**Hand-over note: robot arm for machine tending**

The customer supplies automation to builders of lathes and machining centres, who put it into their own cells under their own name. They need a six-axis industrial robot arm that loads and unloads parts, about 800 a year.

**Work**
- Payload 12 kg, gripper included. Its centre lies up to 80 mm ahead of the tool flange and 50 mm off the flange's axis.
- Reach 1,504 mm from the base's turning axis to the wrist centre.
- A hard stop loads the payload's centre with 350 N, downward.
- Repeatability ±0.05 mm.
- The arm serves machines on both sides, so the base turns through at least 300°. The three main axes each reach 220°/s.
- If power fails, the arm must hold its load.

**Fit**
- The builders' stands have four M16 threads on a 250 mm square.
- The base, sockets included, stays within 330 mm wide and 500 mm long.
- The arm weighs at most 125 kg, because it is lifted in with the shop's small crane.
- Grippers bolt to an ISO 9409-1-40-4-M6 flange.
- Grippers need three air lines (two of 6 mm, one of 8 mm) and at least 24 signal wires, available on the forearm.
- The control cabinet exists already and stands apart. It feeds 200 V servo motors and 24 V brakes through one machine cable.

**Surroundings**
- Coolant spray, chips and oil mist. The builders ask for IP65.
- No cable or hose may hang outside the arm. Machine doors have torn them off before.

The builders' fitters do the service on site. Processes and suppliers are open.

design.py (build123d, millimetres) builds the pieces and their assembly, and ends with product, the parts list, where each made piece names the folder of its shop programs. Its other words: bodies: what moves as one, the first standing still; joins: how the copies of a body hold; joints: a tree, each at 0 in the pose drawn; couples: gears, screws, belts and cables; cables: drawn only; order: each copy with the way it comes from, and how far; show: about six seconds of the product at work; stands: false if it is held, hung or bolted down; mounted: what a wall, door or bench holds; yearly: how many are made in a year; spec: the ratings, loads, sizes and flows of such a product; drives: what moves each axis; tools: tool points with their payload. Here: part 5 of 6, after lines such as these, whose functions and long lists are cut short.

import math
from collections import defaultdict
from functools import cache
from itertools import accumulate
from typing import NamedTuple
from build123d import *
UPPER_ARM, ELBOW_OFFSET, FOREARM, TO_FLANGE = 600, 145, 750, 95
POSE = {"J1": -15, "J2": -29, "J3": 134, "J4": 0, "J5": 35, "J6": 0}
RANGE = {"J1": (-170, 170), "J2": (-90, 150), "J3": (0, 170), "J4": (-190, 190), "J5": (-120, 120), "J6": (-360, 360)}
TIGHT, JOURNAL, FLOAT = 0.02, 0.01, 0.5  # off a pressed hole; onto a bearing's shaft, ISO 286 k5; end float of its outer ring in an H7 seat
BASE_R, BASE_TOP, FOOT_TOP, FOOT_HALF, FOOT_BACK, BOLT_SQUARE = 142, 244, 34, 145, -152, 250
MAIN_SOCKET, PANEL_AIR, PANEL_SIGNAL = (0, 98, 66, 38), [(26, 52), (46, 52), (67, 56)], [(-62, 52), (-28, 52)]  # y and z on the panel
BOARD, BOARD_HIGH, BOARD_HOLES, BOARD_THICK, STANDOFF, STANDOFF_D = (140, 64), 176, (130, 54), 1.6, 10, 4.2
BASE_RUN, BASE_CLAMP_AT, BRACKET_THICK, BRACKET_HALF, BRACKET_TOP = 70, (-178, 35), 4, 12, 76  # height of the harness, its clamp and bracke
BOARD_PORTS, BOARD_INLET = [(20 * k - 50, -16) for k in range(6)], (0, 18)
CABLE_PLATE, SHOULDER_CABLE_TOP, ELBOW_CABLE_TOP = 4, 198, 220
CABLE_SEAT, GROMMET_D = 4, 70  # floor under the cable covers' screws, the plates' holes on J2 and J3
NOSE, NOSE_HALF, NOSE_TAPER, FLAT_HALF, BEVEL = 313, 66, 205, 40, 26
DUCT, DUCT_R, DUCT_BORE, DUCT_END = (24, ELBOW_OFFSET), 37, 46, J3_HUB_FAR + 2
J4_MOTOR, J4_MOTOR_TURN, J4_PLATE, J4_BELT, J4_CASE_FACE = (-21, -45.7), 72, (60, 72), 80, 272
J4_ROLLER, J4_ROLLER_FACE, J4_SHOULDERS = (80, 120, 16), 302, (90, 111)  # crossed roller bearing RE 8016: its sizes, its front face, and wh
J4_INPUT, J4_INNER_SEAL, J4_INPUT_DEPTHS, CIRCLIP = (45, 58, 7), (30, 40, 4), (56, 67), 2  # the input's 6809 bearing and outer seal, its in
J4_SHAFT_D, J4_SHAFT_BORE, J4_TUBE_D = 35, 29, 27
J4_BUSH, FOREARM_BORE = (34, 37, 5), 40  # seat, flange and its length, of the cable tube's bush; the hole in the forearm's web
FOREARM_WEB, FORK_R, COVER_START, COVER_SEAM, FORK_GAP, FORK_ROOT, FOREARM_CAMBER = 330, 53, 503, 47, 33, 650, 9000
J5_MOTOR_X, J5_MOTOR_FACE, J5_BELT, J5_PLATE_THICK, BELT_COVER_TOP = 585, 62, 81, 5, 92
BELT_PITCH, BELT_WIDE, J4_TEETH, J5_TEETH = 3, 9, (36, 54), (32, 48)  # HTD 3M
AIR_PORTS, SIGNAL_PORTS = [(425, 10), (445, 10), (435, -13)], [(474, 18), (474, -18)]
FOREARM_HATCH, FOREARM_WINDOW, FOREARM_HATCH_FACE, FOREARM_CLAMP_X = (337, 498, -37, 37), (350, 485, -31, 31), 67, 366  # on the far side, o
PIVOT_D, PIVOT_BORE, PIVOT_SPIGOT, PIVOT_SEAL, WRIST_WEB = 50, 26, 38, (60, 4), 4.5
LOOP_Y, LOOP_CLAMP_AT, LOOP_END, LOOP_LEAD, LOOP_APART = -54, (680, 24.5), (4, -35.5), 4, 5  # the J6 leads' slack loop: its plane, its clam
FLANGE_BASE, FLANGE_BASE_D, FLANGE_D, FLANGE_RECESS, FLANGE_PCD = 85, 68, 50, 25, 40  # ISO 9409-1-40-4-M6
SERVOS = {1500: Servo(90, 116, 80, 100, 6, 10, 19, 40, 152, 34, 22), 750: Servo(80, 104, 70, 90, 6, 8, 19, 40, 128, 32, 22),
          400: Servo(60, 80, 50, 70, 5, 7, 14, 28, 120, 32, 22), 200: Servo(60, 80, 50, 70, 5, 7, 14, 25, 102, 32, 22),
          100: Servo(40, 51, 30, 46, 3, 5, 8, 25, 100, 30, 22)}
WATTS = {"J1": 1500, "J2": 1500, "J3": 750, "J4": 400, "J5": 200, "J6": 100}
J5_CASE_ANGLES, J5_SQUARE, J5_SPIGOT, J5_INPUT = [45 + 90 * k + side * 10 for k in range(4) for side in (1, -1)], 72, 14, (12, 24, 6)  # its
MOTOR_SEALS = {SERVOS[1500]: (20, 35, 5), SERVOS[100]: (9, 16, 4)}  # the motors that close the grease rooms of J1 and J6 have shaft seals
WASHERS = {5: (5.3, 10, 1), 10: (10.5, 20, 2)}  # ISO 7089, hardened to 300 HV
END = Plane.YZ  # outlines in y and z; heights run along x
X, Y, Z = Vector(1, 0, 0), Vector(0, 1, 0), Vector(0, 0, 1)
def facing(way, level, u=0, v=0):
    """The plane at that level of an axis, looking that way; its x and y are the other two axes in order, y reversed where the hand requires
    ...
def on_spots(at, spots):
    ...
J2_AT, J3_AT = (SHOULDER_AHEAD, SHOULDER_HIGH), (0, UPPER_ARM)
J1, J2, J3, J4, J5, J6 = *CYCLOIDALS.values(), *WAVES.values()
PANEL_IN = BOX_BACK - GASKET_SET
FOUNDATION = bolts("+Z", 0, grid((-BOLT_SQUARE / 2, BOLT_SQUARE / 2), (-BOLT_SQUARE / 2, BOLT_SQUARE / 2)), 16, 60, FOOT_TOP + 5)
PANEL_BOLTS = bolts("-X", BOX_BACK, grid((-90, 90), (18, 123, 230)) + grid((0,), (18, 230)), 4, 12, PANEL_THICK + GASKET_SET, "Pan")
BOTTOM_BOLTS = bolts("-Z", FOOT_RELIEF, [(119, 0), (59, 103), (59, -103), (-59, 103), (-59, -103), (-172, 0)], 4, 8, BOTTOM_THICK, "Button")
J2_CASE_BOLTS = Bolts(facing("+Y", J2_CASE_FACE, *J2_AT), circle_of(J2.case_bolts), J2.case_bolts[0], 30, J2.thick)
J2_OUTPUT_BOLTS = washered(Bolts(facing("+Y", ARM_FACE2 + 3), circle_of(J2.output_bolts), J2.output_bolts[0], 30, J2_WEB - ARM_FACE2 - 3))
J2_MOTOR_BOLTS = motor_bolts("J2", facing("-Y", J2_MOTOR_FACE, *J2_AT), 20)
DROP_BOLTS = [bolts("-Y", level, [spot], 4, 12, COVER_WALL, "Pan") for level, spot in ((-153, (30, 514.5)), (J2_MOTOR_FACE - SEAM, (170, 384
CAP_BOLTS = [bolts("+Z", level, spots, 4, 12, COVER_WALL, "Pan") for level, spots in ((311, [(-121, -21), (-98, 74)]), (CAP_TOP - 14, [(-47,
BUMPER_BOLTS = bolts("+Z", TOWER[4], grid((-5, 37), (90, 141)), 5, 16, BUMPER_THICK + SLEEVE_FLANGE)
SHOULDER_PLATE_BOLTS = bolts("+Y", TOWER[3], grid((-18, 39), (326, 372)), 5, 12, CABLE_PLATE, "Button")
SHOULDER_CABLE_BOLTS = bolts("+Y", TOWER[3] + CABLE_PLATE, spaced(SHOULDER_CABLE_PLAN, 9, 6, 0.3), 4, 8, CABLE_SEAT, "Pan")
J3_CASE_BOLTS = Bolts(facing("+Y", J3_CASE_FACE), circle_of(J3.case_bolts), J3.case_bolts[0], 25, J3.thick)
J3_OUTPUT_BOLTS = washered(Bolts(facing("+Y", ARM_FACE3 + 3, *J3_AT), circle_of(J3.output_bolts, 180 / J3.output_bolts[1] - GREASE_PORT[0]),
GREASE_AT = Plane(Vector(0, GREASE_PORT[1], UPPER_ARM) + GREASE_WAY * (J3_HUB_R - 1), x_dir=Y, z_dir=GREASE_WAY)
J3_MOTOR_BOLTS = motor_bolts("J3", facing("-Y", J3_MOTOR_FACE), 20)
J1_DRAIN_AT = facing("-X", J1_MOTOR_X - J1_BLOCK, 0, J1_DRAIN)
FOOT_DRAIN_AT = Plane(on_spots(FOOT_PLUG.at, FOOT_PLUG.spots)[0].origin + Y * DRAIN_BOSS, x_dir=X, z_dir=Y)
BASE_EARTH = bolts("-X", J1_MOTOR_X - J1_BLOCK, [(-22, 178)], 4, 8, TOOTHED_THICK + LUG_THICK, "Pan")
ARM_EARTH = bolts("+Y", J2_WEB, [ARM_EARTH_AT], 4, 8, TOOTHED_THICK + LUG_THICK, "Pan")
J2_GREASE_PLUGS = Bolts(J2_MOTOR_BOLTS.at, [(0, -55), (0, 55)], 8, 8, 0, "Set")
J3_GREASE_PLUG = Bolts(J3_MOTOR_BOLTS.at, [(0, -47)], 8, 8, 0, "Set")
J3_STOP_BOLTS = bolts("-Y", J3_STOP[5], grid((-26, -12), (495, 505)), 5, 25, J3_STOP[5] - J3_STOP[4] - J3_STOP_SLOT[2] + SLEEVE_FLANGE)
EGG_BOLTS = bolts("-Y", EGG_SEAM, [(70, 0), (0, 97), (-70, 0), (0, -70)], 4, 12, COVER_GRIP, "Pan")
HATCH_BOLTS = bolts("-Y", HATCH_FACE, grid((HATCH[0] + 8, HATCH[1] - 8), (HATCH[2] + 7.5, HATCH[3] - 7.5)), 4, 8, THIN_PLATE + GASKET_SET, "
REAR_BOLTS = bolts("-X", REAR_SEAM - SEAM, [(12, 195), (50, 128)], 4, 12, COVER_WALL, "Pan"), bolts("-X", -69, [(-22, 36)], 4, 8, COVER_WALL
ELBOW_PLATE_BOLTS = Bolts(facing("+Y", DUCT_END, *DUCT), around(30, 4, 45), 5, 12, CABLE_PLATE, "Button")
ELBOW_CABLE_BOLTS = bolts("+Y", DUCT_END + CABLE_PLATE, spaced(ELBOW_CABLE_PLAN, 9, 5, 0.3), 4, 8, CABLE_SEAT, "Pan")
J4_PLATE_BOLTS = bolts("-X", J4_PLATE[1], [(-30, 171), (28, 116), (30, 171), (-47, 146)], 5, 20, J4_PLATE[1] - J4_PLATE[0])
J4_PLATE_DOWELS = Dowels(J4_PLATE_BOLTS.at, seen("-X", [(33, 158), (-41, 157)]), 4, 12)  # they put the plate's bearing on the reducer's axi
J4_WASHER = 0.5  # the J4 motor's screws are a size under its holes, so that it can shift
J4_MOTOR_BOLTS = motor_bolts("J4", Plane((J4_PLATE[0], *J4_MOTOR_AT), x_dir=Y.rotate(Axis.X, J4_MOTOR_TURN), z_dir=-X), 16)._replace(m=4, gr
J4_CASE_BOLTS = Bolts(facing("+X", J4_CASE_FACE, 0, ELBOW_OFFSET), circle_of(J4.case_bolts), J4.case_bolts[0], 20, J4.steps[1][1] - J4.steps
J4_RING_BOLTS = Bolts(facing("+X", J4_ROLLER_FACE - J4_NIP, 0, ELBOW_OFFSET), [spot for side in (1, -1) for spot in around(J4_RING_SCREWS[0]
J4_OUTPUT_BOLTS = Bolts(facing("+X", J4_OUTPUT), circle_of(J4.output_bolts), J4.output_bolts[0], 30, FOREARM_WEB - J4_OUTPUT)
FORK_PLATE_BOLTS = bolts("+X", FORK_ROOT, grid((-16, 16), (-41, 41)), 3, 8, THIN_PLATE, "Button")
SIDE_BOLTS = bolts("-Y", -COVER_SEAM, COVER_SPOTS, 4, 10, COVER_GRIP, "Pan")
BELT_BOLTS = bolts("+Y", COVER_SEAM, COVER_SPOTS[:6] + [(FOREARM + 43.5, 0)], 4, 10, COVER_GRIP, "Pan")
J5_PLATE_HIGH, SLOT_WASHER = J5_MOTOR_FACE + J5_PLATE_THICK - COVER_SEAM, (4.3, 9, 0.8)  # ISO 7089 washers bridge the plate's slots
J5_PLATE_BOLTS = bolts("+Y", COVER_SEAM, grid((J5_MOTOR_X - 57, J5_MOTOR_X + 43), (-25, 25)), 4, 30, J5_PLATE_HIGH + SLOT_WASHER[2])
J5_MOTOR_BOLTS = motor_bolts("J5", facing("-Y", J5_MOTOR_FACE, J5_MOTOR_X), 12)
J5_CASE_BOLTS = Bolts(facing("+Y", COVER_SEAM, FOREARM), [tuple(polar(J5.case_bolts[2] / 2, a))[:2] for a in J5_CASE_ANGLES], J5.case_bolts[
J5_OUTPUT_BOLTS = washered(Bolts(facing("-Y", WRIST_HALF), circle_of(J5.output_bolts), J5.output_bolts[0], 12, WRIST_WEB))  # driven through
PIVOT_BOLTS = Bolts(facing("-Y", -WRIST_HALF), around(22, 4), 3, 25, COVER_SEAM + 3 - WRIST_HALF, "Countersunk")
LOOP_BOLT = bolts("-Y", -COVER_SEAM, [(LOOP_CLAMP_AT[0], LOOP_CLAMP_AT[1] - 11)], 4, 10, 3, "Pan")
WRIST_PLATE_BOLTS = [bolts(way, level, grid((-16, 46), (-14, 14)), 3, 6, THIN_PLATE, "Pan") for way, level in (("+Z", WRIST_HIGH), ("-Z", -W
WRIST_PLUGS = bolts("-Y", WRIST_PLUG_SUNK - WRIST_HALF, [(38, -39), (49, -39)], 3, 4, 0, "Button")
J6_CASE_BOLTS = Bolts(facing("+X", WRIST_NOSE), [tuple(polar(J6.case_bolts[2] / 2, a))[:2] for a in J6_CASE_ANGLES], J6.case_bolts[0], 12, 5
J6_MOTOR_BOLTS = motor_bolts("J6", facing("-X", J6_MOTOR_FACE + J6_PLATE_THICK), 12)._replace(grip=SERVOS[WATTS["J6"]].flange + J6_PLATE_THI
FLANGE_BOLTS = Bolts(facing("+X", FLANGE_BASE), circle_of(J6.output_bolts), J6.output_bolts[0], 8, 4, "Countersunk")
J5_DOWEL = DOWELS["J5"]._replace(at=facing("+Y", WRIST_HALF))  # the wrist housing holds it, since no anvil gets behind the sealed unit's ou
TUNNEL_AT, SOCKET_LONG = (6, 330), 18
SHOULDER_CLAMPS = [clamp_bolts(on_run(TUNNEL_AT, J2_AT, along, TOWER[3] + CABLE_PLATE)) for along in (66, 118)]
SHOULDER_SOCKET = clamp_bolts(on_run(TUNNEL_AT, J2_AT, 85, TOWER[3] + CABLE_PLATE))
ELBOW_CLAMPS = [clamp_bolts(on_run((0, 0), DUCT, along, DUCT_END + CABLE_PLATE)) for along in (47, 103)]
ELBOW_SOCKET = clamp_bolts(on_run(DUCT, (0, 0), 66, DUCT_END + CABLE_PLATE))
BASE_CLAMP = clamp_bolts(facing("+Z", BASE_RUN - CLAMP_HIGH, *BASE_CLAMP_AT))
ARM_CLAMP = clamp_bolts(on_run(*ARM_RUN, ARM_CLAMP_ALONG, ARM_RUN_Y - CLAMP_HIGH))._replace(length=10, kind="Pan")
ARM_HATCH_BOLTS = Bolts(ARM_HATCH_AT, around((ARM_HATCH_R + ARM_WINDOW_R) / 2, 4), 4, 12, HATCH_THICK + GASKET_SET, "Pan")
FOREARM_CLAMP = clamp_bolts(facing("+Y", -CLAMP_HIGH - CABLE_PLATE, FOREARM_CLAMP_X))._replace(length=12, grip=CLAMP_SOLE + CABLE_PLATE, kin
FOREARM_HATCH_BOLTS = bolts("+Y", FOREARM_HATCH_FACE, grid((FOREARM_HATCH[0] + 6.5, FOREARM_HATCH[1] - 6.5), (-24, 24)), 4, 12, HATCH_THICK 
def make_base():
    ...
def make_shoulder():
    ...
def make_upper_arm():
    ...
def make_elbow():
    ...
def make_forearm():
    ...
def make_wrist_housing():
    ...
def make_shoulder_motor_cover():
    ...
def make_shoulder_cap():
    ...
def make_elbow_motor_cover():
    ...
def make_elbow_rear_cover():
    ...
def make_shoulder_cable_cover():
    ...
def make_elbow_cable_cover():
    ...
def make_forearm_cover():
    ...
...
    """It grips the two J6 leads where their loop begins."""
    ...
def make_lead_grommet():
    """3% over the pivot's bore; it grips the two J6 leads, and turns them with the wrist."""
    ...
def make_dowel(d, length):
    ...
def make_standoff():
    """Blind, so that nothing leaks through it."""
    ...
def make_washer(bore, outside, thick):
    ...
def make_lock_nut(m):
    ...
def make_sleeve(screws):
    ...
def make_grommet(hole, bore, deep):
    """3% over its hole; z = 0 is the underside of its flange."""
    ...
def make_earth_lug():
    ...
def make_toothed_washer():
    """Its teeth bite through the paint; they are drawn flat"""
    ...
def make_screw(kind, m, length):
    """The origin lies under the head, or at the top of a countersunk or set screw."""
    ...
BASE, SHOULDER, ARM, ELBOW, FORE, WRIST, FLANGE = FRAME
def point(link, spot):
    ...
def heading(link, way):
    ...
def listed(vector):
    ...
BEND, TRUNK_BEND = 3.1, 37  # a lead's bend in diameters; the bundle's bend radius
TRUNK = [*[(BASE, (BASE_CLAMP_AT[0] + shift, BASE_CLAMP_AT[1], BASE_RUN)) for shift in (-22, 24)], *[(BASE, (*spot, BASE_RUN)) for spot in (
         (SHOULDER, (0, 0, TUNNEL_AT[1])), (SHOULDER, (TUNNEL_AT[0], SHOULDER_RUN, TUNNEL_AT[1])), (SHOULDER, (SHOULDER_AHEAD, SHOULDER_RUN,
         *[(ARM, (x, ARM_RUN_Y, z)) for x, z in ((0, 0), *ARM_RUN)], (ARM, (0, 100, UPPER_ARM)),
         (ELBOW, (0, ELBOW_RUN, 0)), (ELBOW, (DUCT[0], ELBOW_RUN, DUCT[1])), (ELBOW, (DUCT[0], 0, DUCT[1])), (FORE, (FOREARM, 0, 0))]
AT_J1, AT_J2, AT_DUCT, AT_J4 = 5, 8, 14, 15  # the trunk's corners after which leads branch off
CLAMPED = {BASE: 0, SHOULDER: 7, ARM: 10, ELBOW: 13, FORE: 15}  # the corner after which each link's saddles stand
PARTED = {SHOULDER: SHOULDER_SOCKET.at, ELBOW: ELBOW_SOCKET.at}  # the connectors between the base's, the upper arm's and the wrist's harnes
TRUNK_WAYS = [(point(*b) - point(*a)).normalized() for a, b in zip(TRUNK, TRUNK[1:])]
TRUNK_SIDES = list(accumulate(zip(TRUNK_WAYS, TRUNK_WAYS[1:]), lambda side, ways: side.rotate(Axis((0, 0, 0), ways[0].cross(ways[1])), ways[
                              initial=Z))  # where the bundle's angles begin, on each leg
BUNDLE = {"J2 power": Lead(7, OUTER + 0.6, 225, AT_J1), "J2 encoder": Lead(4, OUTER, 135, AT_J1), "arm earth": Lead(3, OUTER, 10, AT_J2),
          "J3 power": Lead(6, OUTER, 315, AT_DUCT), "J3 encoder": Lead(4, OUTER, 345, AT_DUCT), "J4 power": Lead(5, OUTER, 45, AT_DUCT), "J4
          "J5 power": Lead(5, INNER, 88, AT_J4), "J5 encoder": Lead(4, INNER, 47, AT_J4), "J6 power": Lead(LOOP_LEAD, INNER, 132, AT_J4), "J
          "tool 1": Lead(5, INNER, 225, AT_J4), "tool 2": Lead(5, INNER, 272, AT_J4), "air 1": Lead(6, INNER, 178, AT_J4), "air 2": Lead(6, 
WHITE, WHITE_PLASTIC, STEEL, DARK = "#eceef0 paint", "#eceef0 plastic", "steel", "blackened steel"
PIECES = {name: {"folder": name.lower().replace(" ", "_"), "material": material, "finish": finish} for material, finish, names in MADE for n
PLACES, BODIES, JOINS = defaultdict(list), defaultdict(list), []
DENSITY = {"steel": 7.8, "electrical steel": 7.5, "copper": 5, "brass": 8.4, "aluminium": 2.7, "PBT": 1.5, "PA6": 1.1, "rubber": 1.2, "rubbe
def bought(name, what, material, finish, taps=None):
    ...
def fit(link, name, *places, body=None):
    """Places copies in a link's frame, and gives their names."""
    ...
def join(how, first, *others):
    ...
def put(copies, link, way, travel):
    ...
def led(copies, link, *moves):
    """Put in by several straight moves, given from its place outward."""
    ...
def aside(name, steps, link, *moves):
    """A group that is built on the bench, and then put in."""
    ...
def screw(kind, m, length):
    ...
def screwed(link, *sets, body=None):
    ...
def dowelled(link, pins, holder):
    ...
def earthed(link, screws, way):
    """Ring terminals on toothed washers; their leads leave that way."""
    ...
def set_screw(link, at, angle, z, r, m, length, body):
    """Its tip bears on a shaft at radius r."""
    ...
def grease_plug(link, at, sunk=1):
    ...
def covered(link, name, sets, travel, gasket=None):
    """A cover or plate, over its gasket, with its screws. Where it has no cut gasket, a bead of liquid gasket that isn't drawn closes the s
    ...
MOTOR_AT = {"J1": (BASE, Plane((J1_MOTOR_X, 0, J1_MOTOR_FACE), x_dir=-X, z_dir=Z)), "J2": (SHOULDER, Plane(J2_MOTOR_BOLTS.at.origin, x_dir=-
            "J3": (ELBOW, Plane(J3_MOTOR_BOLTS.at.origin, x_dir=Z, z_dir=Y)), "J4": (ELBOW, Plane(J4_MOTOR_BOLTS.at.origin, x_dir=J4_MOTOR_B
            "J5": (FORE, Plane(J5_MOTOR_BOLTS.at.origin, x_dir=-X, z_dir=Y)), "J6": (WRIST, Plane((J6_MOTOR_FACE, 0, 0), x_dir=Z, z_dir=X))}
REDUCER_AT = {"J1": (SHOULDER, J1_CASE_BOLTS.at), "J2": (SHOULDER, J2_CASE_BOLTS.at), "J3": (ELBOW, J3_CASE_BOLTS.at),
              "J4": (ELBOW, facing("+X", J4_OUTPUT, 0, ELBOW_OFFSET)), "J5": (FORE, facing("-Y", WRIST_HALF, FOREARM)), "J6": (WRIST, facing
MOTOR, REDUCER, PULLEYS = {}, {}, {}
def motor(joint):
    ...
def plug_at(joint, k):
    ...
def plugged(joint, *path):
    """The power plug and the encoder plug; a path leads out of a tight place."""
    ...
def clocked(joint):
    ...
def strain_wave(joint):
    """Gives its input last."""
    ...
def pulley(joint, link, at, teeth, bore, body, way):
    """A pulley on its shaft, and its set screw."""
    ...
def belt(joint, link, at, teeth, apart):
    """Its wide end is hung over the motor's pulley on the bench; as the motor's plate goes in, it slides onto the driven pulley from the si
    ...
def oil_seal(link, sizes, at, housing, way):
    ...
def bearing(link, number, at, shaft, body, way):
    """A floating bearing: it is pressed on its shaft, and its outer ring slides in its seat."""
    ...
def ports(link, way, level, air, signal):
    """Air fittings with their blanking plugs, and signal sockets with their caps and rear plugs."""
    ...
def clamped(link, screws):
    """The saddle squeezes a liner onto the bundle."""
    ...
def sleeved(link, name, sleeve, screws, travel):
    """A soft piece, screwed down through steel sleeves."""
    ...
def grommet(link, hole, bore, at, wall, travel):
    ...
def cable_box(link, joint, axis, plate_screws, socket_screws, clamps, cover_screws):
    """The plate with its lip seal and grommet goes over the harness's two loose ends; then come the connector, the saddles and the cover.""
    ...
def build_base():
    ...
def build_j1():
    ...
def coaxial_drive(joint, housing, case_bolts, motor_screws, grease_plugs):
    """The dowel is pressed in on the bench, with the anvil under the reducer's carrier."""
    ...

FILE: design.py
def build_j2():
    steps = coaxial_drive("J2", "Shoulder-1", J2_CASE_BOLTS, J2_MOTOR_BOLTS, J2_GREASE_PLUGS) + plugged("J2", Y * -60)
    steps += sleeved(SHOULDER, "J2 bumper", "Bumper sleeve", BUMPER_BOLTS, 60)
    join("press", "J2 bumper-1", *steps[-2]["put"])
    steps += [put(fit(ARM, "Upper arm"), ARM, Y, 200), *screwed(ARM, J2_OUTPUT_BOLTS), *sleeved(ARM, "J3 stop", "Stop sleeve", J3_STOP_BOLTS, 30)]
    return steps + [grease_plug(ARM, GREASE_AT, 4)]


def build_j3():
    elbow = [{"put": fit(ELBOW, "Elbow")}, *coaxial_drive("J3", "Elbow-1", J3_CASE_BOLTS, J3_MOTOR_BOLTS, J3_GREASE_PLUG)]
    return [*aside("elbow", elbow, ELBOW, Y * -200), *screwed(ARM, J3_OUTPUT_BOLTS)]


def j4_motor_screws(first):
    """Two that lie opposite, with their washers."""
    screws = J4_MOTOR_BOLTS._replace(spots=J4_MOTOR_BOLTS.spots[first::2])
    washers = fit(ELBOW, bought("Washer M4", "small washer ISO 7092 M4", "steel", "zinc steel"), *on_spots(screws.at.offset(screws.grip - J4_WASHER), screws.spots))
    return [put(washers, ELBOW, -X, 20), *screwed(ELBOW, screws)]


def build_j4():
    """The motor goes in on two slack screws, pushed toward the axis, so that its belt is loose."""
    axis, (_, motor_at), toward = facing("+X", 0, 0, ELBOW_OFFSET), MOTOR_AT["J4"], Vector(0, *J4_MOTOR)
    unit = [{"put": strain_wave("J4")}, put(fit(ELBOW, "J4 drive shaft", axis, body="J4 input"), ELBOW, -X, 50), set_screw(ELBOW, axis, 0, J4_SET_SCREWS[1], J4_SHAFT_D / 2 - FLAT_DEEP, 4, 5, "J4 input"),
            *pulley("J4", ELBOW, axis.offset(J4_BELT), J4_TEETH[1], J4_SHAFT_D, "J4 input", -X), bearing(ELBOW, 6807, axis.offset(J4_PLATE[1] - 7), "J4 drive shaft-1", "J4 input", -X),
            put(fit(FORE, "J4 cable tube", END), FORE, X, 270), clocked("J4")]
    join("glue", "J4 cable tube-1", REDUCER["J4"][1])
    join("press", "J4 motor plate-1", "J4 tube bush-1")
    drive = [{"put": fit(ELBOW, "J4 motor plate")}, put(fit(ELBOW, "J4 tube bush", axis), ELBOW, -X, 30), put(motor("J4"), ELBOW, -X, 40), *j4_motor_screws(0),
             *pulley("J4", ELBOW, motor_at.offset(J4_BELT - J4_PLATE[0]), J4_TEETH[0], SERVOS[WATTS["J4"]].shaft, "J4 rotor", X),
             belt("J4", ELBOW, Plane((J4_BELT, 0, ELBOW_OFFSET), x_dir=toward, z_dir=X), J4_TEETH, toward.length)]
    roller_at, what = axis.offset(J4_ROLLER_FACE - J4_ROLLER[2]), "sealed crossed roller bearing RE 8016, {}x{}x{}".format(*J4_ROLLER)
    roller = fit(ELBOW, bought("J4 crossed roller bearing", what, "steel", STEEL), roller_at) + fit(FORE, bought("J4 crossed roller inner ring", what, "steel", STEEL), END.offset(roller_at.origin.X))
    steps = [dowelled(ELBOW, J4_PLATE_DOWELS, "Elbow-1"), *aside("J4 reducer", unit, ELBOW, X * 270), *screwed(ELBOW, J4_CASE_BOLTS), put(roller, ELBOW, X, 40), *covered(ELBOW, "J4 bearing ring", [J4_RING_BOLTS], 30)]
    steps += [*aside("J4 drive", drive, ELBOW, X * -28, Z * 8, X * -170), *screwed(ELBOW, J4_PLATE_BOLTS)]
    # The belt is tensioned here: the motor is drawn outward until a sonic meter, held through the hatch, reads 45 N; then the other two screws go in, and all four are tightened
    steps += j4_motor_screws(1)
    return steps + [*plugged("J3", Y * -60), *plugged("J4", X * -90), put(fit(FORE, "Forearm"), FORE, X, 30), *screwed(FORE, J4_OUTPUT_BOLTS),
                    grommet(FORE, FOREARM_BORE, 20, END.offset(FOREARM_WEB), "Forearm-1", 500), *covered(FORE, "Fork plate", [FORK_PLATE_BOLTS], 170)]


def build_ports():
    """Through the forearm's hatch the bundle is clamped, the hoses are pushed into their fittings, and the tool leads are plugged."""
    seat = put(fit(FORE, "Saddle plate"), FORE, Y, 100)
    return [*ports(FORE, "-Y", -NOSE_HALF, AIR_PORTS, SIGNAL_PORTS), seat, *clamped(FORE, FOREARM_CLAMP), *covered(FORE, "Forearm hatch", [FOREARM_HATCH_BOLTS], 20, "Forearm hatch gasket")]


def build_j5():
    """In the fork, the empty wrist housing lies on an anvil that comes through the pivot's hole, and its dowel is pressed in through the reducer's.
    It is screwed to the reducer from inside, before the pivot closes that way."""
    near, (_, motor_at), (_, at) = facing("-Y", -COVER_SEAM, FOREARM), MOTOR_AT["J5"], REDUCER_AT["J5"]
    wrist = [{"put": fit(WRIST, "Wrist housing")}, *screwed(WRIST, WRIST_PLUGS)]
    unit = [{"put": strain_wave("J5")}, *pulley("J5", FORE, at.offset(J5_PULLEY_Z), J5_TEETH[1], J5_INPUT[0], "J5 input", Y)]
    pivot = [{"put": fit(WRIST, "Wrist pivot", PIVOT_BOLTS.at)}, bearing(FORE, 6810, near.offset(-7), "Wrist pivot-1", WRIST, Y)]
    drive = [{"put": fit(FORE, "J5 motor plate")}, put(motor("J5"), FORE, -Y, 40), *screwed(FORE, J5_MOTOR_BOLTS),
             *pulley("J5", FORE, motor_at.offset(J5_BELT - J5_MOTOR_FACE), J5_TEETH[0], SERVOS[WATTS["J5"]].shaft, "J5 rotor", Y),
             belt("J5", FORE, Plane((FOREARM, J5_BELT, 0), x_dir=-X, z_dir=Y), J5_TEETH, FOREARM - J5_MOTOR_X)]
    washers = fit(FORE, bought("Slot washer M4", "ISO7089 M4", "steel", "zinc steel"), *on_spots(J5_PLATE_BOLTS.at.offset(J5_PLATE_HIGH), J5_PLATE_BOLTS.spots))
    return [*aside("wrist", wrist, FORE, X * 160), dowelled(WRIST, J5_DOWEL, "Wrist housing-1"), *aside("J5 reducer", unit, FORE, Y * 50), *screwed(FORE, J5_CASE_BOLTS), *screwed(WRIST, J5_OUTPUT_BOLTS),
            oil_seal(FORE, (PIVOT_D, *PIVOT_SEAL), near.offset(-7 - FLOAT - PIVOT_SEAL[1]), "Forearm-1", -Y), *aside("pivot", pivot, WRIST, Y * -40), *screwed(WRIST, PIVOT_BOLTS),
            *aside("J5 drive", drive, FORE, Y * 130), put(washers, FORE, Y, 20), *screwed(FORE, J5_PLATE_BOLTS), *plugged("J5", Y * -70)]


def build_j6():
    """The wave generator is screwed to the motor's shaft, against its shoulder, and goes into the reducer once the dowel has been pressed against an anvil in the empty cup.
    The leads are drawn in through the pivot while the housing is empty, and plugged in through its top and bottom."""
    (*unit, generator), (_, at) = strain_wave("J6"), MOTOR_AT["J6"]
    rotor = [{"put": motor("J6")}, put(fit(WRIST, "J6 motor plate", at), WRIST, X, 30), put([generator], WRIST, X, 30), set_screw(WRIST, at, 180, J6_SET_SCREW, SERVOS[WATTS["J6"]].shaft / 2, 3, 3, "J6 rotor")]
    drive = [{"put": unit}, clocked("J6"), *aside("J6 input", rotor, WRIST, X * -40), *screwed(WRIST, J6_MOTOR_BOLTS)]
    seal = fit(WRIST, bought("Lead grommet", f"split rubber insert for a {PIVOT_BORE} bore and two {LOOP_LEAD} mm leads", "rubber NBR", "black rubber"), facing("-Y", LOOP_END[1]))
    clamp = fit(FORE, bought("Lead clamp", f"twin clamp for {LOOP_LEAD} mm leads", "PA6", "black plastic"), facing("-Y", -COVER_SEAM, *LOOP_CLAMP_AT))
    join("press", "Wrist pivot-1", *seal)
    return [*aside("J6 drive", drive, WRIST, X * 150), *screwed(WRIST, J6_CASE_BOLTS), *plugged("J6"), put(seal, WRIST, -Y, 20), put(clamp, FORE, -Y, 20), *screwed(FORE, LOOP_BOLT),
            put(fit(FLANGE, "Tool flange", facing("+X", FLANGE_BASE)), FLANGE, X, 20), *screwed(FLANGE, FLANGE_BOLTS), *covered(WRIST, "Wrist plate", WRIST_PLATE_BOLTS[:1], 20),
            put(fit(WRIST, "Wrist plate", Rot(180, 0, 0)), WRIST, -Z, 20), *screwed(WRIST, WRIST_PLATE_BOLTS[1])]


def build_panel():
    """It brings the base's harness, which is threaded up through J1; the J1 motor is plugged from below, or in service with the panel drawn back."""
    standoff = bought("Standoff", f"blind self-clinching standoff M3x{STANDOFF}", "steel", "zinc steel", threads([(0, 0)], 3, STANDOFF, 3))
    standoffs = fit(BASE, standoff, *on_spots(BOARD_AT.offset(-STANDOFF), BOARD_SPOTS))
    join("press", "Connector panel-1", *standoffs)  # its head clinches into the sheet
    female = lambda d: [{"male": False, "d": d, "pitch": 1, "from": [0, 0, 0], "to": [0, 0, 3]}]
    nuts = [copy for y, z, d in panel_threads() for copy in fit(BASE, bought(f"Lock nut M{d}", f"bulkhead lock nut M{d}x1", "brass", "nickel", female(d)), facing("+X", PANEL_IN, y, z))]
    inlet = bought("Machine cable socket", "keyed bulkhead socket for the machine cable, 24 power and 42 signal poles and earth", "aluminium", "grey paint")
    panel = [{"put": fit(BASE, "Connector panel")}, put(standoffs, BASE, -X, 15), put(fit(BASE, "Relay board", BOARD_AT), BASE, X, 20), *screwed(BASE, BOARD_BOLTS),
             put(fit(BASE, inlet, facing("-X", PANEL_OUT, *MAIN_SOCKET[:2])), BASE, -X, 20), *screwed(BASE, SOCKET_BOLTS), *ports(BASE, "-X", PANEL_OUT, PANEL_AIR, PANEL_SIGNAL),
             put(nuts, BASE, X, 15), *earthed(BASE, PANEL_EARTH, Z), put(fit(BASE, "Harness bracket"), BASE, X, 20), *screwed(BASE, BRACKET_BOLTS), *clamped(BASE, BASE_CLAMP)]
    return [put(fit(BASE, "Panel gasket"), BASE, -X, 20), *aside("panel", panel, BASE, X * -120), *screwed(BASE, PANEL_BOLTS), *plugged("J1", Z * -90)]

def build_arm_harness():
    """It is drawn through the shank from hub to hub, and clamped through the window."""
    return [*clamped(ARM, ARM_CLAMP), *covered(ARM, "Arm hatch", [ARM_HATCH_BOLTS], 20, "Arm hatch gasket"), *earthed(ARM, ARM_EARTH, -Z)]


def close_up():
    steps = cable_box(SHOULDER, "J2", J2_AT, SHOULDER_PLATE_BOLTS, SHOULDER_SOCKET, SHOULDER_CLAMPS, SHOULDER_CABLE_BOLTS)
    steps += cable_box(ELBOW, "J3", (0, 0), ELBOW_PLATE_BOLTS, ELBOW_SOCKET, ELBOW_CLAMPS, ELBOW_CABLE_BOLTS)
    steps += [led(fit(SHOULDER, "Shoulder cap"), SHOULDER, Z * 12, X * -260)]
    steps += [led(fit(SHOULDER, screw(s.kind, s.m, s.length), *s.places()), SHOULDER, Z * 80, X * -260) for s in CAP_BOLTS]
    steps += covered(SHOULDER, "Shoulder motor cover", DROP_BOLTS, 180) + covered(ELBOW, "Elbow motor cover", [EGG_BOLTS], 110, "Elbow gasket")
    steps += covered(ELBOW, "Elbow rear cover", REAR_BOLTS, 70) + covered(ELBOW, "Hatch", [HATCH_BOLTS], 20, "Hatch gasket")
    steps += covered(FORE, "Forearm cover", [SIDE_BOLTS], 40, "Forearm gasket") + covered(FORE, "Belt cover", [BELT_BOLTS], 50, "Belt gasket")
    return steps + covered(BASE, "Bottom plate", [BOTTOM_BOLTS], 20)


def bolt_down():
    PIECES["Washer M16"] = {"bought": "ISO7089 M16", "finish": "nickel"}
    PIECES["Foundation bolt"] = {"bought": f"ISO4762 M{FOUNDATION.m}x{FOUNDATION.length}", "finish": "nickel"}
    stack = [("Washer M16", FOOT_TOP - 1), ("Washer M16", FOOT_TOP + 2), ("Foundation bolt", FOUNDATION.grip)]
    sides = [[spot for spot in FOUNDATION.spots if spot[1] * way > 0] for way in (-1, 1)]
    return [led(fit(BASE, name, *on_spots(Plane.XY.offset(level), spots)), BASE, Z * 65, Y * 2 * spots[0][1]) for spots in sides for name, level in stack]


ORDER = build_base() + build_j1() + build_panel() + build_j2() + build_j3() + build_j4() + build_ports() + build_j5() + build_j6() + build_arm_harness() + close_up() + bolt_down()


# ================================================================ leads and hoses
def in_bundle(name, onward):
    """The corners of a lead that keeps its place in the bundle up to its last corner, and runs on straight for `onward`."""
    _, r, angle, last = BUNDLE[name]
    offset = lambda k: TRUNK_SIDES[k].rotate(Axis((0, 0, 0), TRUNK_WAYS[k]), angle) * r
    out = [(BASE, point(*TRUNK[0]) + offset(0), None)]
    for k in range(1, last + 1):
        before, after, shift = TRUNK_WAYS[k - 1], TRUNK_WAYS[k], offset(k - 1)
        inward, mitre = (after - before * before.dot(after)).normalized(), before + after
        out.append((TRUNK[k][0], point(*TRUNK[k]) + shift - before * (shift.dot(mitre) / before.dot(mitre)), TRUNK_BEND - 4 * (k == AT_DUCT) - shift.dot(inward)))
    return out + [(TRUNK[last + (last != AT_DUCT)][0], point(*TRUNK[last]) + offset(last) + TRUNK_WAYS[last] * onward, None)]


def own(link, *spots):
    """Corners in a link's frame; a fourth number is that bend's radius."""
    return [(link, point(link, spot[:3]), spot[3] if len(spot) > 3 else None) for spot in map(tuple, spots)]


def cable(d, finish, corners):
    """Straight from corner to corner, and round each in an arc."""
    ways = [(b[1] - a[1]).normalized() for a, b in zip(corners, corners[1:])]
    through = [(corners[0][0], corners[0][1], ways[0])]
    for (link, at, radius), before, after in zip(corners[1:], ways, ways[1:]):
        reach = (radius or BEND * d) * math.tan(math.radians(before.get_angle(after)) / 2)
        for spot, way in ((at - before * reach, before), (at + after * reach, after)):
            if (spot - through[-1][1]).length > 2:
                through.append((link, spot, way))
    through.append((corners[-1][0], corners[-1][1], ways[-1]))
    return {"d": d, "finish": finish, "through": [[link, listed(spot), listed(way)] for link, spot, way in through]}


def bundled(name, finish, start, onward, end):
    """A lead's lengths between the connectors that it passes."""
    corners, runs, first = in_bundle(name, onward), [], 0
    for link, at in PARTED.items():
        leg = CLAMPED[link]
        if BUNDLE[name].last > leg:
            here, way = corners[leg][1], TRUNK_WAYS[leg]
            faces = sorted(way.dot(point(link, at.origin + at.x_dir * x) - here) for x in (-SOCKET_LONG / 2, SOCKET_LONG / 2 + PLUG_HIGH))
            runs.append(start + corners[first:leg + 1] + [(link, here + way * faces[0], None)])
            start, first = [(link, here + way * faces[1], None)], leg + 1
    return [cable(BUNDLE[name].d, finish, run) for run in runs + [start + corners[first:] + end]]


def from_panel(y, z, start, straight=26):
    return own(BASE, (start, y, z), (start + straight, y, z))


def from_inlet(k, straight=26):
    return from_panel(MAIN_SOCKET[0] - 24 + 16 * (k % 4), MAIN_SOCKET[1] - 7 + 14 * (k // 4), PANEL_OUT + 9, straight)


def from_board(u, v, straight=20):
    return from_panel(u, BOARD_HIGH + v, BOARD_AT.origin.X + BOARD_THICK + 6, straight)


def from_lug(link, screws, k, way, straight=16):
    end = on_spots(screws.at, screws.spots)[k].offset(3.2).origin + way * 16
    return own(link, end, end + way * straight)


def from_drain(at):
    return own(BASE, at.offset(DRAIN_FITTING).origin, at.offset(DRAIN_FITTING + 24).origin)


def to_plug(joint, k, straight):
    link, plug = MOTOR_AT[joint][0], plug_at(joint, k)
    if joint == "J6":  # its leads leave sideways
        side = plug.origin + plug.z_dir * 7 - Y * 7
        return own(link, side - Y * straight, side)
    return own(link, plug.origin + plug.z_dir * (PLUG_HIGH + straight), plug.origin + plug.z_dir * PLUG_HIGH)


def into_wrist(k):
    """A J6 lead: along the near cheek through its clamp, once round the pivot in a slack loop that winds and unwinds with J5, and in through the pivot's grommet."""
    inner, least, x = k * LOOP_APART, BEND * LOOP_LEAD, LOOP_END[0]
    z, r = LOOP_APART / 2 - inner, least + LOOP_APART - inner
    top, back = LOOP_CLAMP_AT[1] + z, x - least - r
    loop = [(FOREARM + u, LOOP_Y, v, top - 2) for u, v in ((top, top), (top, -top - 1), (inner / 3 - 16.4, -top - 1))]
    return own(FORE, (524, -14, top), (530, LOOP_Y, top), *loop) + own(WRIST, (back, LOOP_Y, z - 2 * r, r), (back, LOOP_Y, z, r), (x, LOOP_Y, z), (x, -23, z)) + to_plug("J6", k, 16)


def to_port(spot, inner):
    return own(FORE, (spot[0], -4, spot[1]), (spot[0], inner - NOSE_HALF, spot[1]))


POWER, FEEDBACK, SIGNAL, AIR = "black rubber", "dark grey plastic", "grey plastic", "blue plastic"
EARTH, FORE_BRANCH = "green plastic", FOREARM_CLAMP_X + 14 - DUCT[0]
# Supply rails, all from the controller's cabinet through the machine cable socket:
#   200 V 3-phase, one drive and one 4-core lead a motor: J1 and J2 27 A peak (7 mm), J3 16 A (6 mm), J4 9 A and J5 5 A (5 mm), J6 4 A (4 mm)
#   Each drive guards its motor against overload, from its current and the temperature that the encoder reports
#   24 V 0.26 to 0.41 A for each brake, on an output of its own, so that one axis can be released alone; the stop button's safety relay cuts the drives and all six outputs
#   5 V 0.6 A for the six encoders, each with one data pair to its drive
#   The relay board takes these on a 22-core lead (8 mm), fuses each brake at 1 A, quenches its coil at 40 V, and gives each motor one 6-core lead (4 mm) for brake and encoder
#   Two 15-core tool leads, 24 V 0.5 A a core (5 mm), and three air hoses, 0.54 MPa (6, 6 and 8 mm), run from the panel to the forearm
#   Earth: a lead (3 mm) to the panel, and from there one to the base and one to the upper arm; one core of each motor's lead to its link; a tapped hole on the foot for the site's own lead
# The harness is in three parts, the base's, the upper arm's and the wrist's, which meet at the connectors on the two cable plates
# The three leads from the panel to the J1 motor and the base hang in service loops; the last of the list is J1's drain pipe
CABLES = [
    cable(3, EARTH, from_lug(BASE, PANEL_EARTH, 0, Z) + own(BASE, (PANEL_IN + 31, 60, 136)) + from_inlet(7)[::-1]),
    cable(3, EARTH, from_lug(BASE, PANEL_EARTH, 1, Z) + own(BASE, (-222, -72, 136), (-222, -72, 45), (-180, -66, 45), (-180, -58, 178)) + from_lug(BASE, BASE_EARTH, 0, -Y)[::-1]),
    cable(8, FEEDBACK, from_inlet(6, 32) + from_board(*BOARD_INLET, 26)[::-1]),
    cable(7, POWER, from_inlet(0, 40) + own(BASE, (-212, -40, 200), (-165, -22, 200)) + to_plug("J1", 0, 40)),
    cable(4, FEEDBACK, from_board(*BOARD_PORTS[0]) + own(BASE, (-232, -58, 30), (-200, -58, 30), (-200, -48, 120), (-170, -36, 120), (-170, -24, 22)) + to_plug("J1", 1, 30)),
    *bundled("arm earth", EARTH, from_lug(BASE, PANEL_EARTH, 2, Z) + own(BASE, (-230, 66, 136), (-225, 47, BASE_RUN)), 115, from_lug(ARM, ARM_EARTH, 0, -Z, 12)[::-1]),
    *bundled("J2 power", POWER, from_inlet(1), 268, own(SHOULDER, (40, -24, 340), (40, -135, 340), (52, -173, 415)) + to_plug("J2", 0, 30)),
    *bundled("J2 encoder", FEEDBACK, from_board(*BOARD_PORTS[1]), 256, own(SHOULDER, (52, -22, 326), (52, -125, 328), (64, -201, 410)) + to_plug("J2", 1, 18)),
    *bundled("J3 power", POWER, from_inlet(2), 135, own(ELBOW, (42, 15, 128), (47, 14, 63), (45, -28, 59), (20, -52, 70), (0, -105, 72)) + to_plug("J3", 0, 22)),
    *bundled("J3 encoder", FEEDBACK, from_board(*BOARD_PORTS[2]), 140, own(ELBOW, (33, 17, 126), (38, 13, 68), (38, -30, 61), (12, -50, 71), (-10, -100, 66)) + to_plug("J3", 1, 15)),
    *bundled("J4 power", POWER, from_inlet(3), 140, own(ELBOW, (-8, 30, 172)) + to_plug("J4", 0, 26)),
    *bundled("J4 encoder", FEEDBACK, from_board(*BOARD_PORTS[3]), 145, own(ELBOW, (-20, 26, 160)) + to_plug("J4", 1, 22)),
    *bundled("J5 power", POWER, from_inlet(4), FORE_BRANCH, own(FORE, (470, 8, 0)) + to_plug("J5", 0, 30)),
    *bundled("J5 encoder", FEEDBACK, from_board(*BOARD_PORTS[4]), FORE_BRANCH, own(FORE, (470, 2, -6), (500, -20, 0)) + to_plug("J5", 1, 16)),
    *bundled("J6 power", POWER, from_inlet(5), FORE_BRANCH, own(FORE, (455, 10, 29)) + into_wrist(0)),
    *bundled("J6 encoder", FEEDBACK, from_board(*BOARD_PORTS[5]), FORE_BRANCH, own(FORE, (420, 18, -4), (470, 16, 20)) + into_wrist(1)),
    *[run for k, (start, end) in enumerate(zip(PANEL_SIGNAL, SIGNAL_PORTS), 1)
      for run in bundled(f"tool {k}", SIGNAL, from_panel(*start, PANEL_OUT + SIGNAL_BACK + PLUG_HIGH, 16), FORE_BRANCH, to_port(end, SIGNAL_BACK + PLUG_HIGH))],
    *[run for k, (start, end) in enumerate(zip(PANEL_AIR, AIR_PORTS), 1) for run in bundled(f"air {k}", AIR, from_panel(*start, PANEL_OUT + 13), FORE_BRANCH, to_port(end, 13))],
    cable(6, "white plastic", from_drain(J1_DRAIN_AT) + own(BASE, (-150, -42, 130), (-95, -62, 105), (-50, -80, 55)) + from_drain(FOOT_DRAIN_AT)[::-1]),
]


def copies(name, piece):
    """A piece in all its places; a bought unit is weighed on the way."""
    if "bought" in PIECES[name] and "material" in PIECES[name]:
        PIECES[name]["grams"] = round(piece.volume * DENSITY[PIECES[name]["material"]] / 1000, 1)
    return [at * piece for at in PLACES[name]]


if __name__ == "__main__":
    assembly = Compound(children=[
        *copies("Base", make_base()),  # Base
        *copies("Base cover", make_base_cover()),  # Base cover
        *copies("J1 stop", make_j1_stop()),  # J1 stop
        *copies("J1 buffer", make_j1_buffer()),  # J1 buffer
        *copies("J1 wheel", make_j1_wheel()),  # J1 wheel
        *copies("Shoulder", make_shoulder()),  # Shoulder
        *copies("J1 cable tube", make_j1_cable_tube()),  # J1 cable tube
        *copies("J1 pinion", make_j1_pinion()),  # J1 pinion
        *copies("J2 bumper", make_j2_bumper()),  # J2 bumper
        *copies("Upper arm", make_upper_arm()),  # Upper arm
        *copies("J3 stop", make_j3_stop()),  # J3 stop
        *copies("Elbow", make_elbow()),  # Elbow
        *copies("J4 drive shaft", make_j4_drive_shaft()),  # J4 drive shaft
        *copies("J4 cable tube", make_j4_cable_tube()),  # J4 cable tube
        *copies("J4 motor plate", make_j4_motor_plate()),  # J4 motor plate
        *copies("J4 tube bush", make_j4_tube_bush()),  # J4 tube bush
        *copies("Forearm", make_forearm()),  # Forearm
        *copies("Fork plate", make_fork_plate()),  # Fork plate
        *copies("Wrist housing", make_wrist_housing()),  # Wrist housing
        *copies("Tool flange", make_tool_flange()),  # Tool flange
        *copies("Wrist plate", make_wrist_plate()),  # Wrist plate
        *copies("Wrist pivot", make_wrist_pivot()),  # Wrist pivot
        *copies("J5 motor plate", make_j5_motor_plate()),  # J5 motor plate
        *copies("Connector panel", make_connector_panel()),  # Connector panel
        *copies("Relay board", make_relay_board()),  # Relay board
        *copies("Harness bracket", make_harness_bracket()),  # Harness bracket
        *copies("Panel gasket", make_panel_gasket()),  # Panel gasket
        *copies("Shoulder cable plate", make_shoulder_cable_plate()),  # Shoulder cable plate
        *copies("J2 lip seal", make_j2_lip_seal()),  # J2 lip seal
        *copies("Shoulder cable cover", make_shoulder_cable_cover()),  # Shoulder cable cover
        *copies("Elbow cable plate", make_elbow_cable_plate()),  # Elbow cable plate
        *copies("J3 lip seal", make_j3_lip_seal()),  # J3 lip seal
        *copies("Elbow cable cover", make_elbow_cable_cover()),  # Elbow cable cover
        *copies("Shoulder cap", make_shoulder_cap()),  # Shoulder cap
        *copies("Shoulder motor cover", make_shoulder_motor_cover()),  # Shoulder motor cover
        *copies("Elbow gasket", make_elbow_gasket()),  # Elbow gasket
        *copies("Elbow motor cover", make_elbow_motor_cover()),  # Elbow motor cover
        *copies("Elbow rear cover", make_elbow_rear_cover()),  # Elbow rear cover
        *copies("Hatch gasket", make_hatch_gasket()),  # Hatch gasket
        *copies("Hatch", make_hatch()),  # Hatch
        *copies("Forearm gasket", make_forearm_gasket()),  # Forearm gasket
        *copies("Forearm cover", make_forearm_cover()),  # Forearm cover
        *copies("Belt gasket", make_belt_gasket()),  # Belt gasket
        *copies("Belt cover", make_belt_cover()),  # Belt cover
        *copies("Bottom plate", make_bottom_plate()),  # Bottom plate
        *copies("Arm hatch", make_arm_hatch()),  # Arm hatch
        *copies("Arm hatch gasket", make_arm_hatch_gasket()),  # Arm hatch gasket
        *copies("Forearm hatch", make_forearm_hatch()),  # Forearm hatch
        *copies("Forearm hatch gasket", make_forearm_hatch_gasket()),  # Forearm hatch gasket
        *copies("Saddle plate", make_saddle_plate()),  # Saddle plate
        *copies("J4 bearing ring", make_j4_bearing_ring()),  # J4 bearing ring
        *copies("J6 motor plate", make_j6_motor_plate()),  # J6 motor plate
        *copies("Oil seal 45x58", make_oil_seal(45, 58, 7)),  # Oil seal 45x58
        *copies("J1 reducer case", make_cycloidal_case(J1)),  # J1 reducer case
        *copies("J1 reducer output", make_cycloidal_output("J1")),  # J1 reducer output
        *copies("J1 reducer centre gear", make_j1_centre_gear()),  # J1 reducer centre gear
        *copies("J1 reducer bearing", make_cycloidal_bearing(J1)),  # J1 reducer bearing
        *copies("J1 reducer seal", make_cycloidal_seal(J1)),  # J1 reducer seal
        *copies("J1 reducer O-ring", make_o_ring(J1.body)),  # J1 reducer O-ring
        *copies("J1 reducer face O-ring", make_j1_face_ring()),  # J1 reducer face O-ring
        *copies("J1 reducer disc", make_cycloidal_disc(J1)),  # J1 reducer disc
        *copies("1500 W motor housing", make_servo_housing(SERVOS[1500])),  # 1500 W motor housing
        *copies("1500 W motor rotor", make_servo_rotor(SERVOS[1500])),  # 1500 W motor rotor
        *copies("1500 W motor stator", make_servo_stator(SERVOS[1500])),  # 1500 W motor stator
        *copies("1500 W motor bearing", make_servo_bearing(SERVOS[1500])),  # 1500 W motor bearing
        *copies("1500 W motor oil seal", make_oil_seal(*MOTOR_SEALS[SERVOS[1500]])),  # 1500 W motor oil seal
        *copies("1500 W motor brake", make_servo_brake(SERVOS[1500])),  # 1500 W motor brake
        *copies("1500 W motor encoder", make_servo_encoder(SERVOS[1500])),  # 1500 W motor encoder
        *copies("Large motor plug", make_plug("Large motor plug")),  # Large motor plug
        *copies("Motor plug", make_plug("Motor plug")),  # Motor plug
        *copies("Encoder plug", make_plug("Encoder plug")),  # Encoder plug
        *copies("Tool plug", make_plug("Tool plug")),  # Tool plug
        *copies("Harness plug", make_plug("Harness plug")),  # Harness plug
        *copies("Harness socket", make_harness_socket()),  # Harness socket
        *copies("Drain fitting", make_drain_fitting()),  # Drain fitting
        *copies("Oil seal 32x47", make_oil_seal(32, 47, 7)),  # Oil seal 32x47
        *copies("J2 reducer case", make_cycloidal_case(J2)),  # J2 reducer case
        *copies("J2 reducer output", make_cycloidal_output("J2")),  # J2 reducer output
        *copies("J2 reducer input gear", make_input_gear()),  # J2 reducer input gear
        *copies("J2 reducer bearing", make_cycloidal_bearing(J2)),  # J2 reducer bearing
        *copies("J2 reducer seal", make_cycloidal_seal(J2)),  # J2 reducer seal
        *copies("J2 reducer O-ring", make_o_ring(J2.body)),  # J2 reducer O-ring
        *copies("J2 reducer disc", make_cycloidal_disc(J2)),  # J2 reducer disc
        *copies("Bumper sleeve", make_sleeve(BUMPER_BOLTS)),  # Bumper sleeve
        *copies("Stop sleeve", make_sleeve(J3_STOP_BOLTS)),  # Stop sleeve
        *copies("J3 reducer case", make_cycloidal_case(J3)),  # J3 reducer case
        *copies("J3 reducer output", make_cycloidal_output("J3")),  # J3 reducer output
        *copies("J3 reducer input gear", make_input_gear()),  # J3 reducer input gear
        *copies("J3 reducer bearing", make_cycloidal_bearing(J3)),  # J3 reducer bearing
        *copies("J3 reducer seal", make_cycloidal_seal(J3)),  # J3 reducer seal
        *copies("J3 reducer O-ring", make_o_ring(J3.body)),  # J3 reducer O-ring
        *copies("J3 reducer disc", make_cycloidal_disc(J3)),  # J3 reducer disc
        *copies("750 W motor housing", make_servo_housing(SERVOS[750])),  # 750 W motor housing
        *copies("750 W motor rotor", make_servo_rotor(SERVOS[750])),  # 750 W motor rotor
        *copies("750 W motor stator", make_servo_stator(SERVOS[750])),  # 750 W motor stator
        *copies("750 W motor bearing", make_servo_bearing(SERVOS[750])),  # 750 W motor bearing
        *copies("750 W motor brake", make_servo_brake(SERVOS[750])),  # 750 W motor brake
        *copies("750 W motor encoder", make_servo_encoder(SERVOS[750])),  # 750 W motor encoder
        *copies("J4 circular spline", make_wave_case("J4")),  # J4 circular spline
        *copies("J4 flexspline", make_flexspline("J4")),  # J4 flexspline
        *copies("J4 wave generator", make_wave_generator("J4")),  # J4 wave generator
        *copies("J4 input bearing outer ring", make_outer_ring(*J4_INPUT)),  # J4 input bearing outer ring
        *copies("J4 input bearing inner ring", make_inner_ring(*J4_INPUT)),  # J4 input bearing inner ring
        *copies("J4 outer circlip", make_j4_circlip(True)),  # J4 outer circlip
        *copies("J4 inner circlip", make_j4_circlip(False)),  # J4 inner circlip
        *copies("J4 outer seal", make_oil_seal(*J4_INPUT)),  # J4 outer seal
        *copies("J4 inner seal", make_oil_seal(*J4_INNER_SEAL)),  # J4 inner seal
        *copies("J4 crossed roller bearing", make_outer_ring(*J4_ROLLER)),  # J4 crossed roller bearing
        *copies("J4 crossed roller inner ring", make_inner_ring(*J4_ROLLER)),  # J4 crossed roller inner ring
        *copies("Pulley 54 teeth", make_pulley(J4_TEETH[1], J4_SHAFT_D, 4)),  # Pulley 54 teeth
        *copies("Washer M4", make_washer(4.3, 8, J4_WASHER)),  # Washer M4
        *copies("Slot washer M4", make_washer(*SLOT_WASHER)),  # Slot washer M4
        *copies("Bearing 6807 outer ring", make_outer_ring(35, 47, 7)),  # Bearing 6807 outer ring
        *copies("Bearing 6807 inner ring", make_inner_ring(35, 47, 7)),  # Bearing 6807 inner ring
        *copies("400 W motor housing", make_servo_housing(SERVOS[400])),  # 400 W motor housing
        *copies("400 W motor rotor", make_servo_rotor(SERVOS[400])),  # 400 W motor rotor
        *copies("400 W motor stator", make_servo_stator(SERVOS[400])),  # 400 W motor stator
        *copies("400 W motor bearing", make_servo_bearing(SERVOS[400])),  # 400 W motor bearing
        *copies("400 W motor brake", make_servo_brake(SERVOS[400])),  # 400 W motor brake
        *copies("400 W motor encoder", make_servo_encoder(SERVOS[400])),  # 400 W motor encoder
        *copies("Pulley 36 teeth", make_pulley(J4_TEETH[0], SERVOS[400].shaft, 3, True)),  # Pulley 36 teeth
        *copies("J4 belt", make_belt(J4_TEETH, math.hypot(*J4_MOTOR))),  # J4 belt
        *copies("Grommet 40", make_grommet(FOREARM_BORE, 20, 11)),  # Grommet 40
        *copies("J6 circular spline", make_wave_case("J6")),  # J6 circular spline
        *copies("J6 crossed roller bearing", make_wave_bearing("J6")),  # J6 crossed roller bearing
        *copies("J6 flexspline", make_flexspline("J6")),  # J6 flexspline
        *copies("J6 wave generator", make_wave_generator("J6")),  # J6 wave generator
        *copies("100 W motor housing", make_servo_housing(SERVOS[100])),  # 100 W motor housing
        *copies("100 W motor rotor", make_servo_rotor(SERVOS[100])),  # 100 W motor rotor
        *copies("100 W motor stator", make_servo_stator(SERVOS[100])),  # 100 W motor stator
        *copies("100 W motor bearing", make_servo_bearing(SERVOS[100])),  # 100 W motor bearing
        *copies("100 W motor oil seal", make_oil_seal(*MOTOR_SEALS[SERVOS[100]])),  # 100 W motor oil seal
        *copies("100 W motor brake", make_servo_brake(SERVOS[100])),  # 100 W motor brake
        *copies("100 W motor encoder", make_servo_encoder(SERVOS[100])),  # 100 W motor encoder
        *copies("J5 circular spline", make_wave_case("J5")),  # J5 circular spline
        *copies("J5 crossed roller bearing", make_wave_bearing("J5")),  # J5 crossed roller bearing
        *copies("J5 flexspline", make_flexspline("J5")),  # J5 flexspline
        *copies("J5 wave generator", make_wave_generator("J5")),  # J5 wave generator
        *copies("J5 input bearing", make_j5_input_bearing()),  # J5 input bearing
        *copies("Oil seal 50x60", make_oil_seal(PIVOT_D, *PIVOT_SEAL)),  # Oil seal 50x60
        *copies("Bearing 6810 outer ring", make_outer_ring(50, 65, 7)),  # Bearing 6810 outer ring
        *copies("Bearing 6810 inner ring", make_inner_ring(50, 65, 7)),  # Bearing 6810 inner ring

        *copies("Pulley 48 teeth", make_pulley(J5_TEETH[1], J5_INPUT[0], 3)),  # Pulley 48 teeth
        *copies("200 W motor housing", make_servo_housing(SERVOS[200])),  # 200 W motor housing
        *copies("200 W motor rotor", make_servo_rotor(SERVOS[200])),  # 200 W motor rotor
        *copies("200 W motor stator", make_servo_stator(SERVOS[200])),  # 200 W motor stator
        *copies("200 W motor bearing", make_servo_bearing(SERVOS[200])),  # 200 W motor bearing
        *copies("200 W motor brake", make_servo_brake(SERVOS[200])),  # 200 W motor brake
        *copies("200 W motor encoder", make_servo_encoder(SERVOS[200])),  # 200 W motor encoder
        *copies("Pulley 32 teeth", make_pulley(J5_TEETH[0], SERVOS[200].shaft, 3, True)),  # Pulley 32 teeth
        *copies("J5 belt", make_belt(J5_TEETH, FOREARM - J5_MOTOR_X)),  # J5 belt
        *copies("Air fitting 6", make_air_fitting(10)),  # Air fitting 6
        *copies("Air plug 6", make_air_plug(10)),  # Air plug 6
        *copies("Air fitting 8", make_air_fitting(12)),  # Air fitting 8
        *copies("Air plug 8", make_air_plug(12)),  # Air plug 8
        *copies("Signal socket", make_signal_socket()),  # Signal socket
        *copies("Socket cap", make_socket_cap()),  # Socket cap
        *copies("Standoff", make_standoff()),  # Standoff
        *copies("Lock nut M10", make_lock_nut(10)),  # Lock nut M10
        *copies("Lock nut M12", make_lock_nut(12)),  # Lock nut M12
        *copies("Lock nut M20", make_lock_nut(20)),  # Lock nut M20
        *copies("Toothed washer", make_toothed_washer()),  # Toothed washer
        *copies("Earth lug", make_earth_lug()),  # Earth lug
        *copies("Machine cable socket", make_main_socket()),  # Machine cable socket
        *copies("Harness clamp", make_harness_clamp()),  # Harness clamp
        *copies("Base harness liner", make_harness_liner(BASE)),  # Base harness liner
        *copies("Shoulder harness liner", make_harness_liner(SHOULDER)),  # Shoulder harness liner
        *copies("Elbow harness liner", make_harness_liner(ELBOW)),  # Elbow harness liner
        *copies("Upper arm harness liner", make_harness_liner(ARM)),  # Upper arm harness liner
        *copies("Forearm harness liner", make_harness_liner(FORE)),  # Forearm harness liner
        *copies("Lead clamp", make_lead_clamp()),  # Lead clamp
        *copies("Lead grommet", make_lead_grommet()),  # Lead grommet
        *copies("Grommet 70", make_grommet(GROMMET_D, GROMMET_D - 6, CABLE_PLATE)),  # Grommet 70
        *copies("Dowel 3x8", make_dowel(3, 8)),  # Dowel 3x8
        *copies("Dowel 4x12", make_dowel(4, 12)),  # Dowel 4x12
        *copies("Dowel 8x16", make_dowel(8, 16)),  # Dowel 8x16
        *copies("Washer M5", make_washer(*WASHERS[5])),  # Washer M5
        *copies("Washer M10", make_washer(*WASHERS[10])),  # Washer M10
        *copies("Washer M16", make_washer(17, 30, 3)),  # Washer M16
        *copies("Foundation bolt", make_screw("Cap", FOUNDATION.m, FOUNDATION.length)),  # Foundation bolt
        *copies("Button screw M3x4", make_screw("Button", 3, 4)),  # Button screw M3x4
        *copies("Button screw M3x8", make_screw("Button", 3, 8)),  # Button screw M3x8
        *copies("Button screw M4x6", make_screw("Button", 4, 6)),  # Button screw M4x6
        *copies("Button screw M4x8", make_screw("Button", 4, 8)),  # Button screw M4x8
        *copies("Button screw M5x10", make_screw("Button", 5, 10)),  # Button screw M5x10
        *copies("Button screw M5x12", make_screw("Button", 5, 12)),  # Button screw M5x12
        *copies("Button screw M8x10", make_screw("Button", 8, 10)),  # Button screw M8x10
        *copies("Cap screw M10x30", make_screw("Cap", 10, 30)),  # Cap screw M10x30
        *copies("Cap screw M3x12", make_screw("Cap", 3, 12)),  # Cap screw M3x12
        *copies("Cap screw M4x16", make_screw("Cap", 4, 16)),  # Cap screw M4x16
        *copies("Cap screw M4x30", make_screw("Cap", 4, 30)),  # Cap screw M4x30
        *copies("Cap screw M5x12", make_screw("Cap", 5, 12)),  # Cap screw M5x12
        *copies("Cap screw M5x16", make_screw("Cap", 5, 16)),  # Cap screw M5x16
        *copies("Cap screw M5x20", make_screw("Cap", 5, 20)),  # Cap screw M5x20
        *copies("Cap screw M5x25", make_screw("Cap", 5, 25)),  # Cap screw M5x25
        *copies("Cap screw M5x30", make_screw("Cap", 5, 30)),  # Cap screw M5x30
        *copies("Cap screw M6x20", make_screw("Cap", 6, 20)),  # Cap screw M6x20
        *copies("Cap screw M6x25", make_screw("Cap", 6, 25)),  # Cap screw M6x25
        *copies("Cap screw M6x30", make_screw("Cap", 6, 30)),  # Cap screw M6x30
        *copies("Cap screw M8x25", make_screw("Cap", 8, 25)),  # Cap screw M8x25
        *copies("Cap screw M8x30", make_screw("Cap", 8, 30)),  # Cap screw M8x30
        *copies("Countersunk screw M3x25", make_screw("Countersunk", 3, 25)),  # Countersunk screw M3x25
        *copies("Countersunk screw M3x8", make_screw("Countersunk", 3, 8)),  # Countersunk screw M3x8
        *copies("Pan screw M3x6", make_screw("Pan", 3, 6)),  # Pan screw M3x6
        *copies("Pan screw M4x10", make_screw("Pan", 4, 10)),  # Pan screw M4x10
        *copies("Pan screw M4x12", make_screw("Pan", 4, 12)),  # Pan screw M4x12
        *copies("Pan screw M4x6", make_screw("Pan", 4, 6)),  # Pan screw M4x6
        *copies("Pan screw M4x8", make_screw("Pan", 4, 8)),  # Pan screw M4x8
        *copies("Set screw M3x3", make_screw("Set", 3, 3)),  # Set screw M3x3
        *copies("Set screw M4x5", make_screw("Set", 4, 5)),  # Set screw M4x5
        *copies("Set screw M5x6", make_screw("Set", 5, 6)),  # Set screw M5x6
        *copies("Set screw M8x8", make_screw("Set", 8, 8)),  # Set screw M8x8
    ])


def hinge(name, on, moves, at, axis, link=None):
    joint = {"name": name, "type": "hinge", "on": on, "moves": moves, "at": listed(point(link or moves, at)), "axis": listed(heading(link or moves, axis))}
    return joint | ({"range": [end - POSE[name] for end in RANGE[name]]} if name in RANGE else {})


def spinning(name, link, at):
    return hinge(name, link, name, at.origin, at.z_dir, link)


def geared(follows, joint, ratio):
    return {"follows": follows, "drive": joint, "ratio": ratio, "between": REDUCER[joint], "unit": True}


def belted(joint):
    return {"follows": f"{joint} rotor", "drive": f"{joint} input", "between": [PULLEYS[joint][f"{joint} rotor"], PULLEYS[joint][f"{joint} input"]], "belt": f"{joint} belt-1"}


# Rated and peak torque in N m from motor, ratio and 80% efficiency, held to the reducer's limit; speed in degrees a second, at 5,850 to 6,500 rpm
RATINGS = {"J1": (490, 1225, 270), "J2": (535, 1500, 253), "J3": (230, 610, 290), "J4": (51, 127, 487), "J5": (33, 73, 480), "J6": (11, 34, 780)}
WORK = [(-55, 35, 115, 0, 30, 0), (-55, 55, 105, 0, 20, 90), (-10, 5, 95, 60, 60, 90), (75, 20, 70, -100, -70, -150), (110, 50, 110, 0, 20, 270), tuple(POSE.values())]
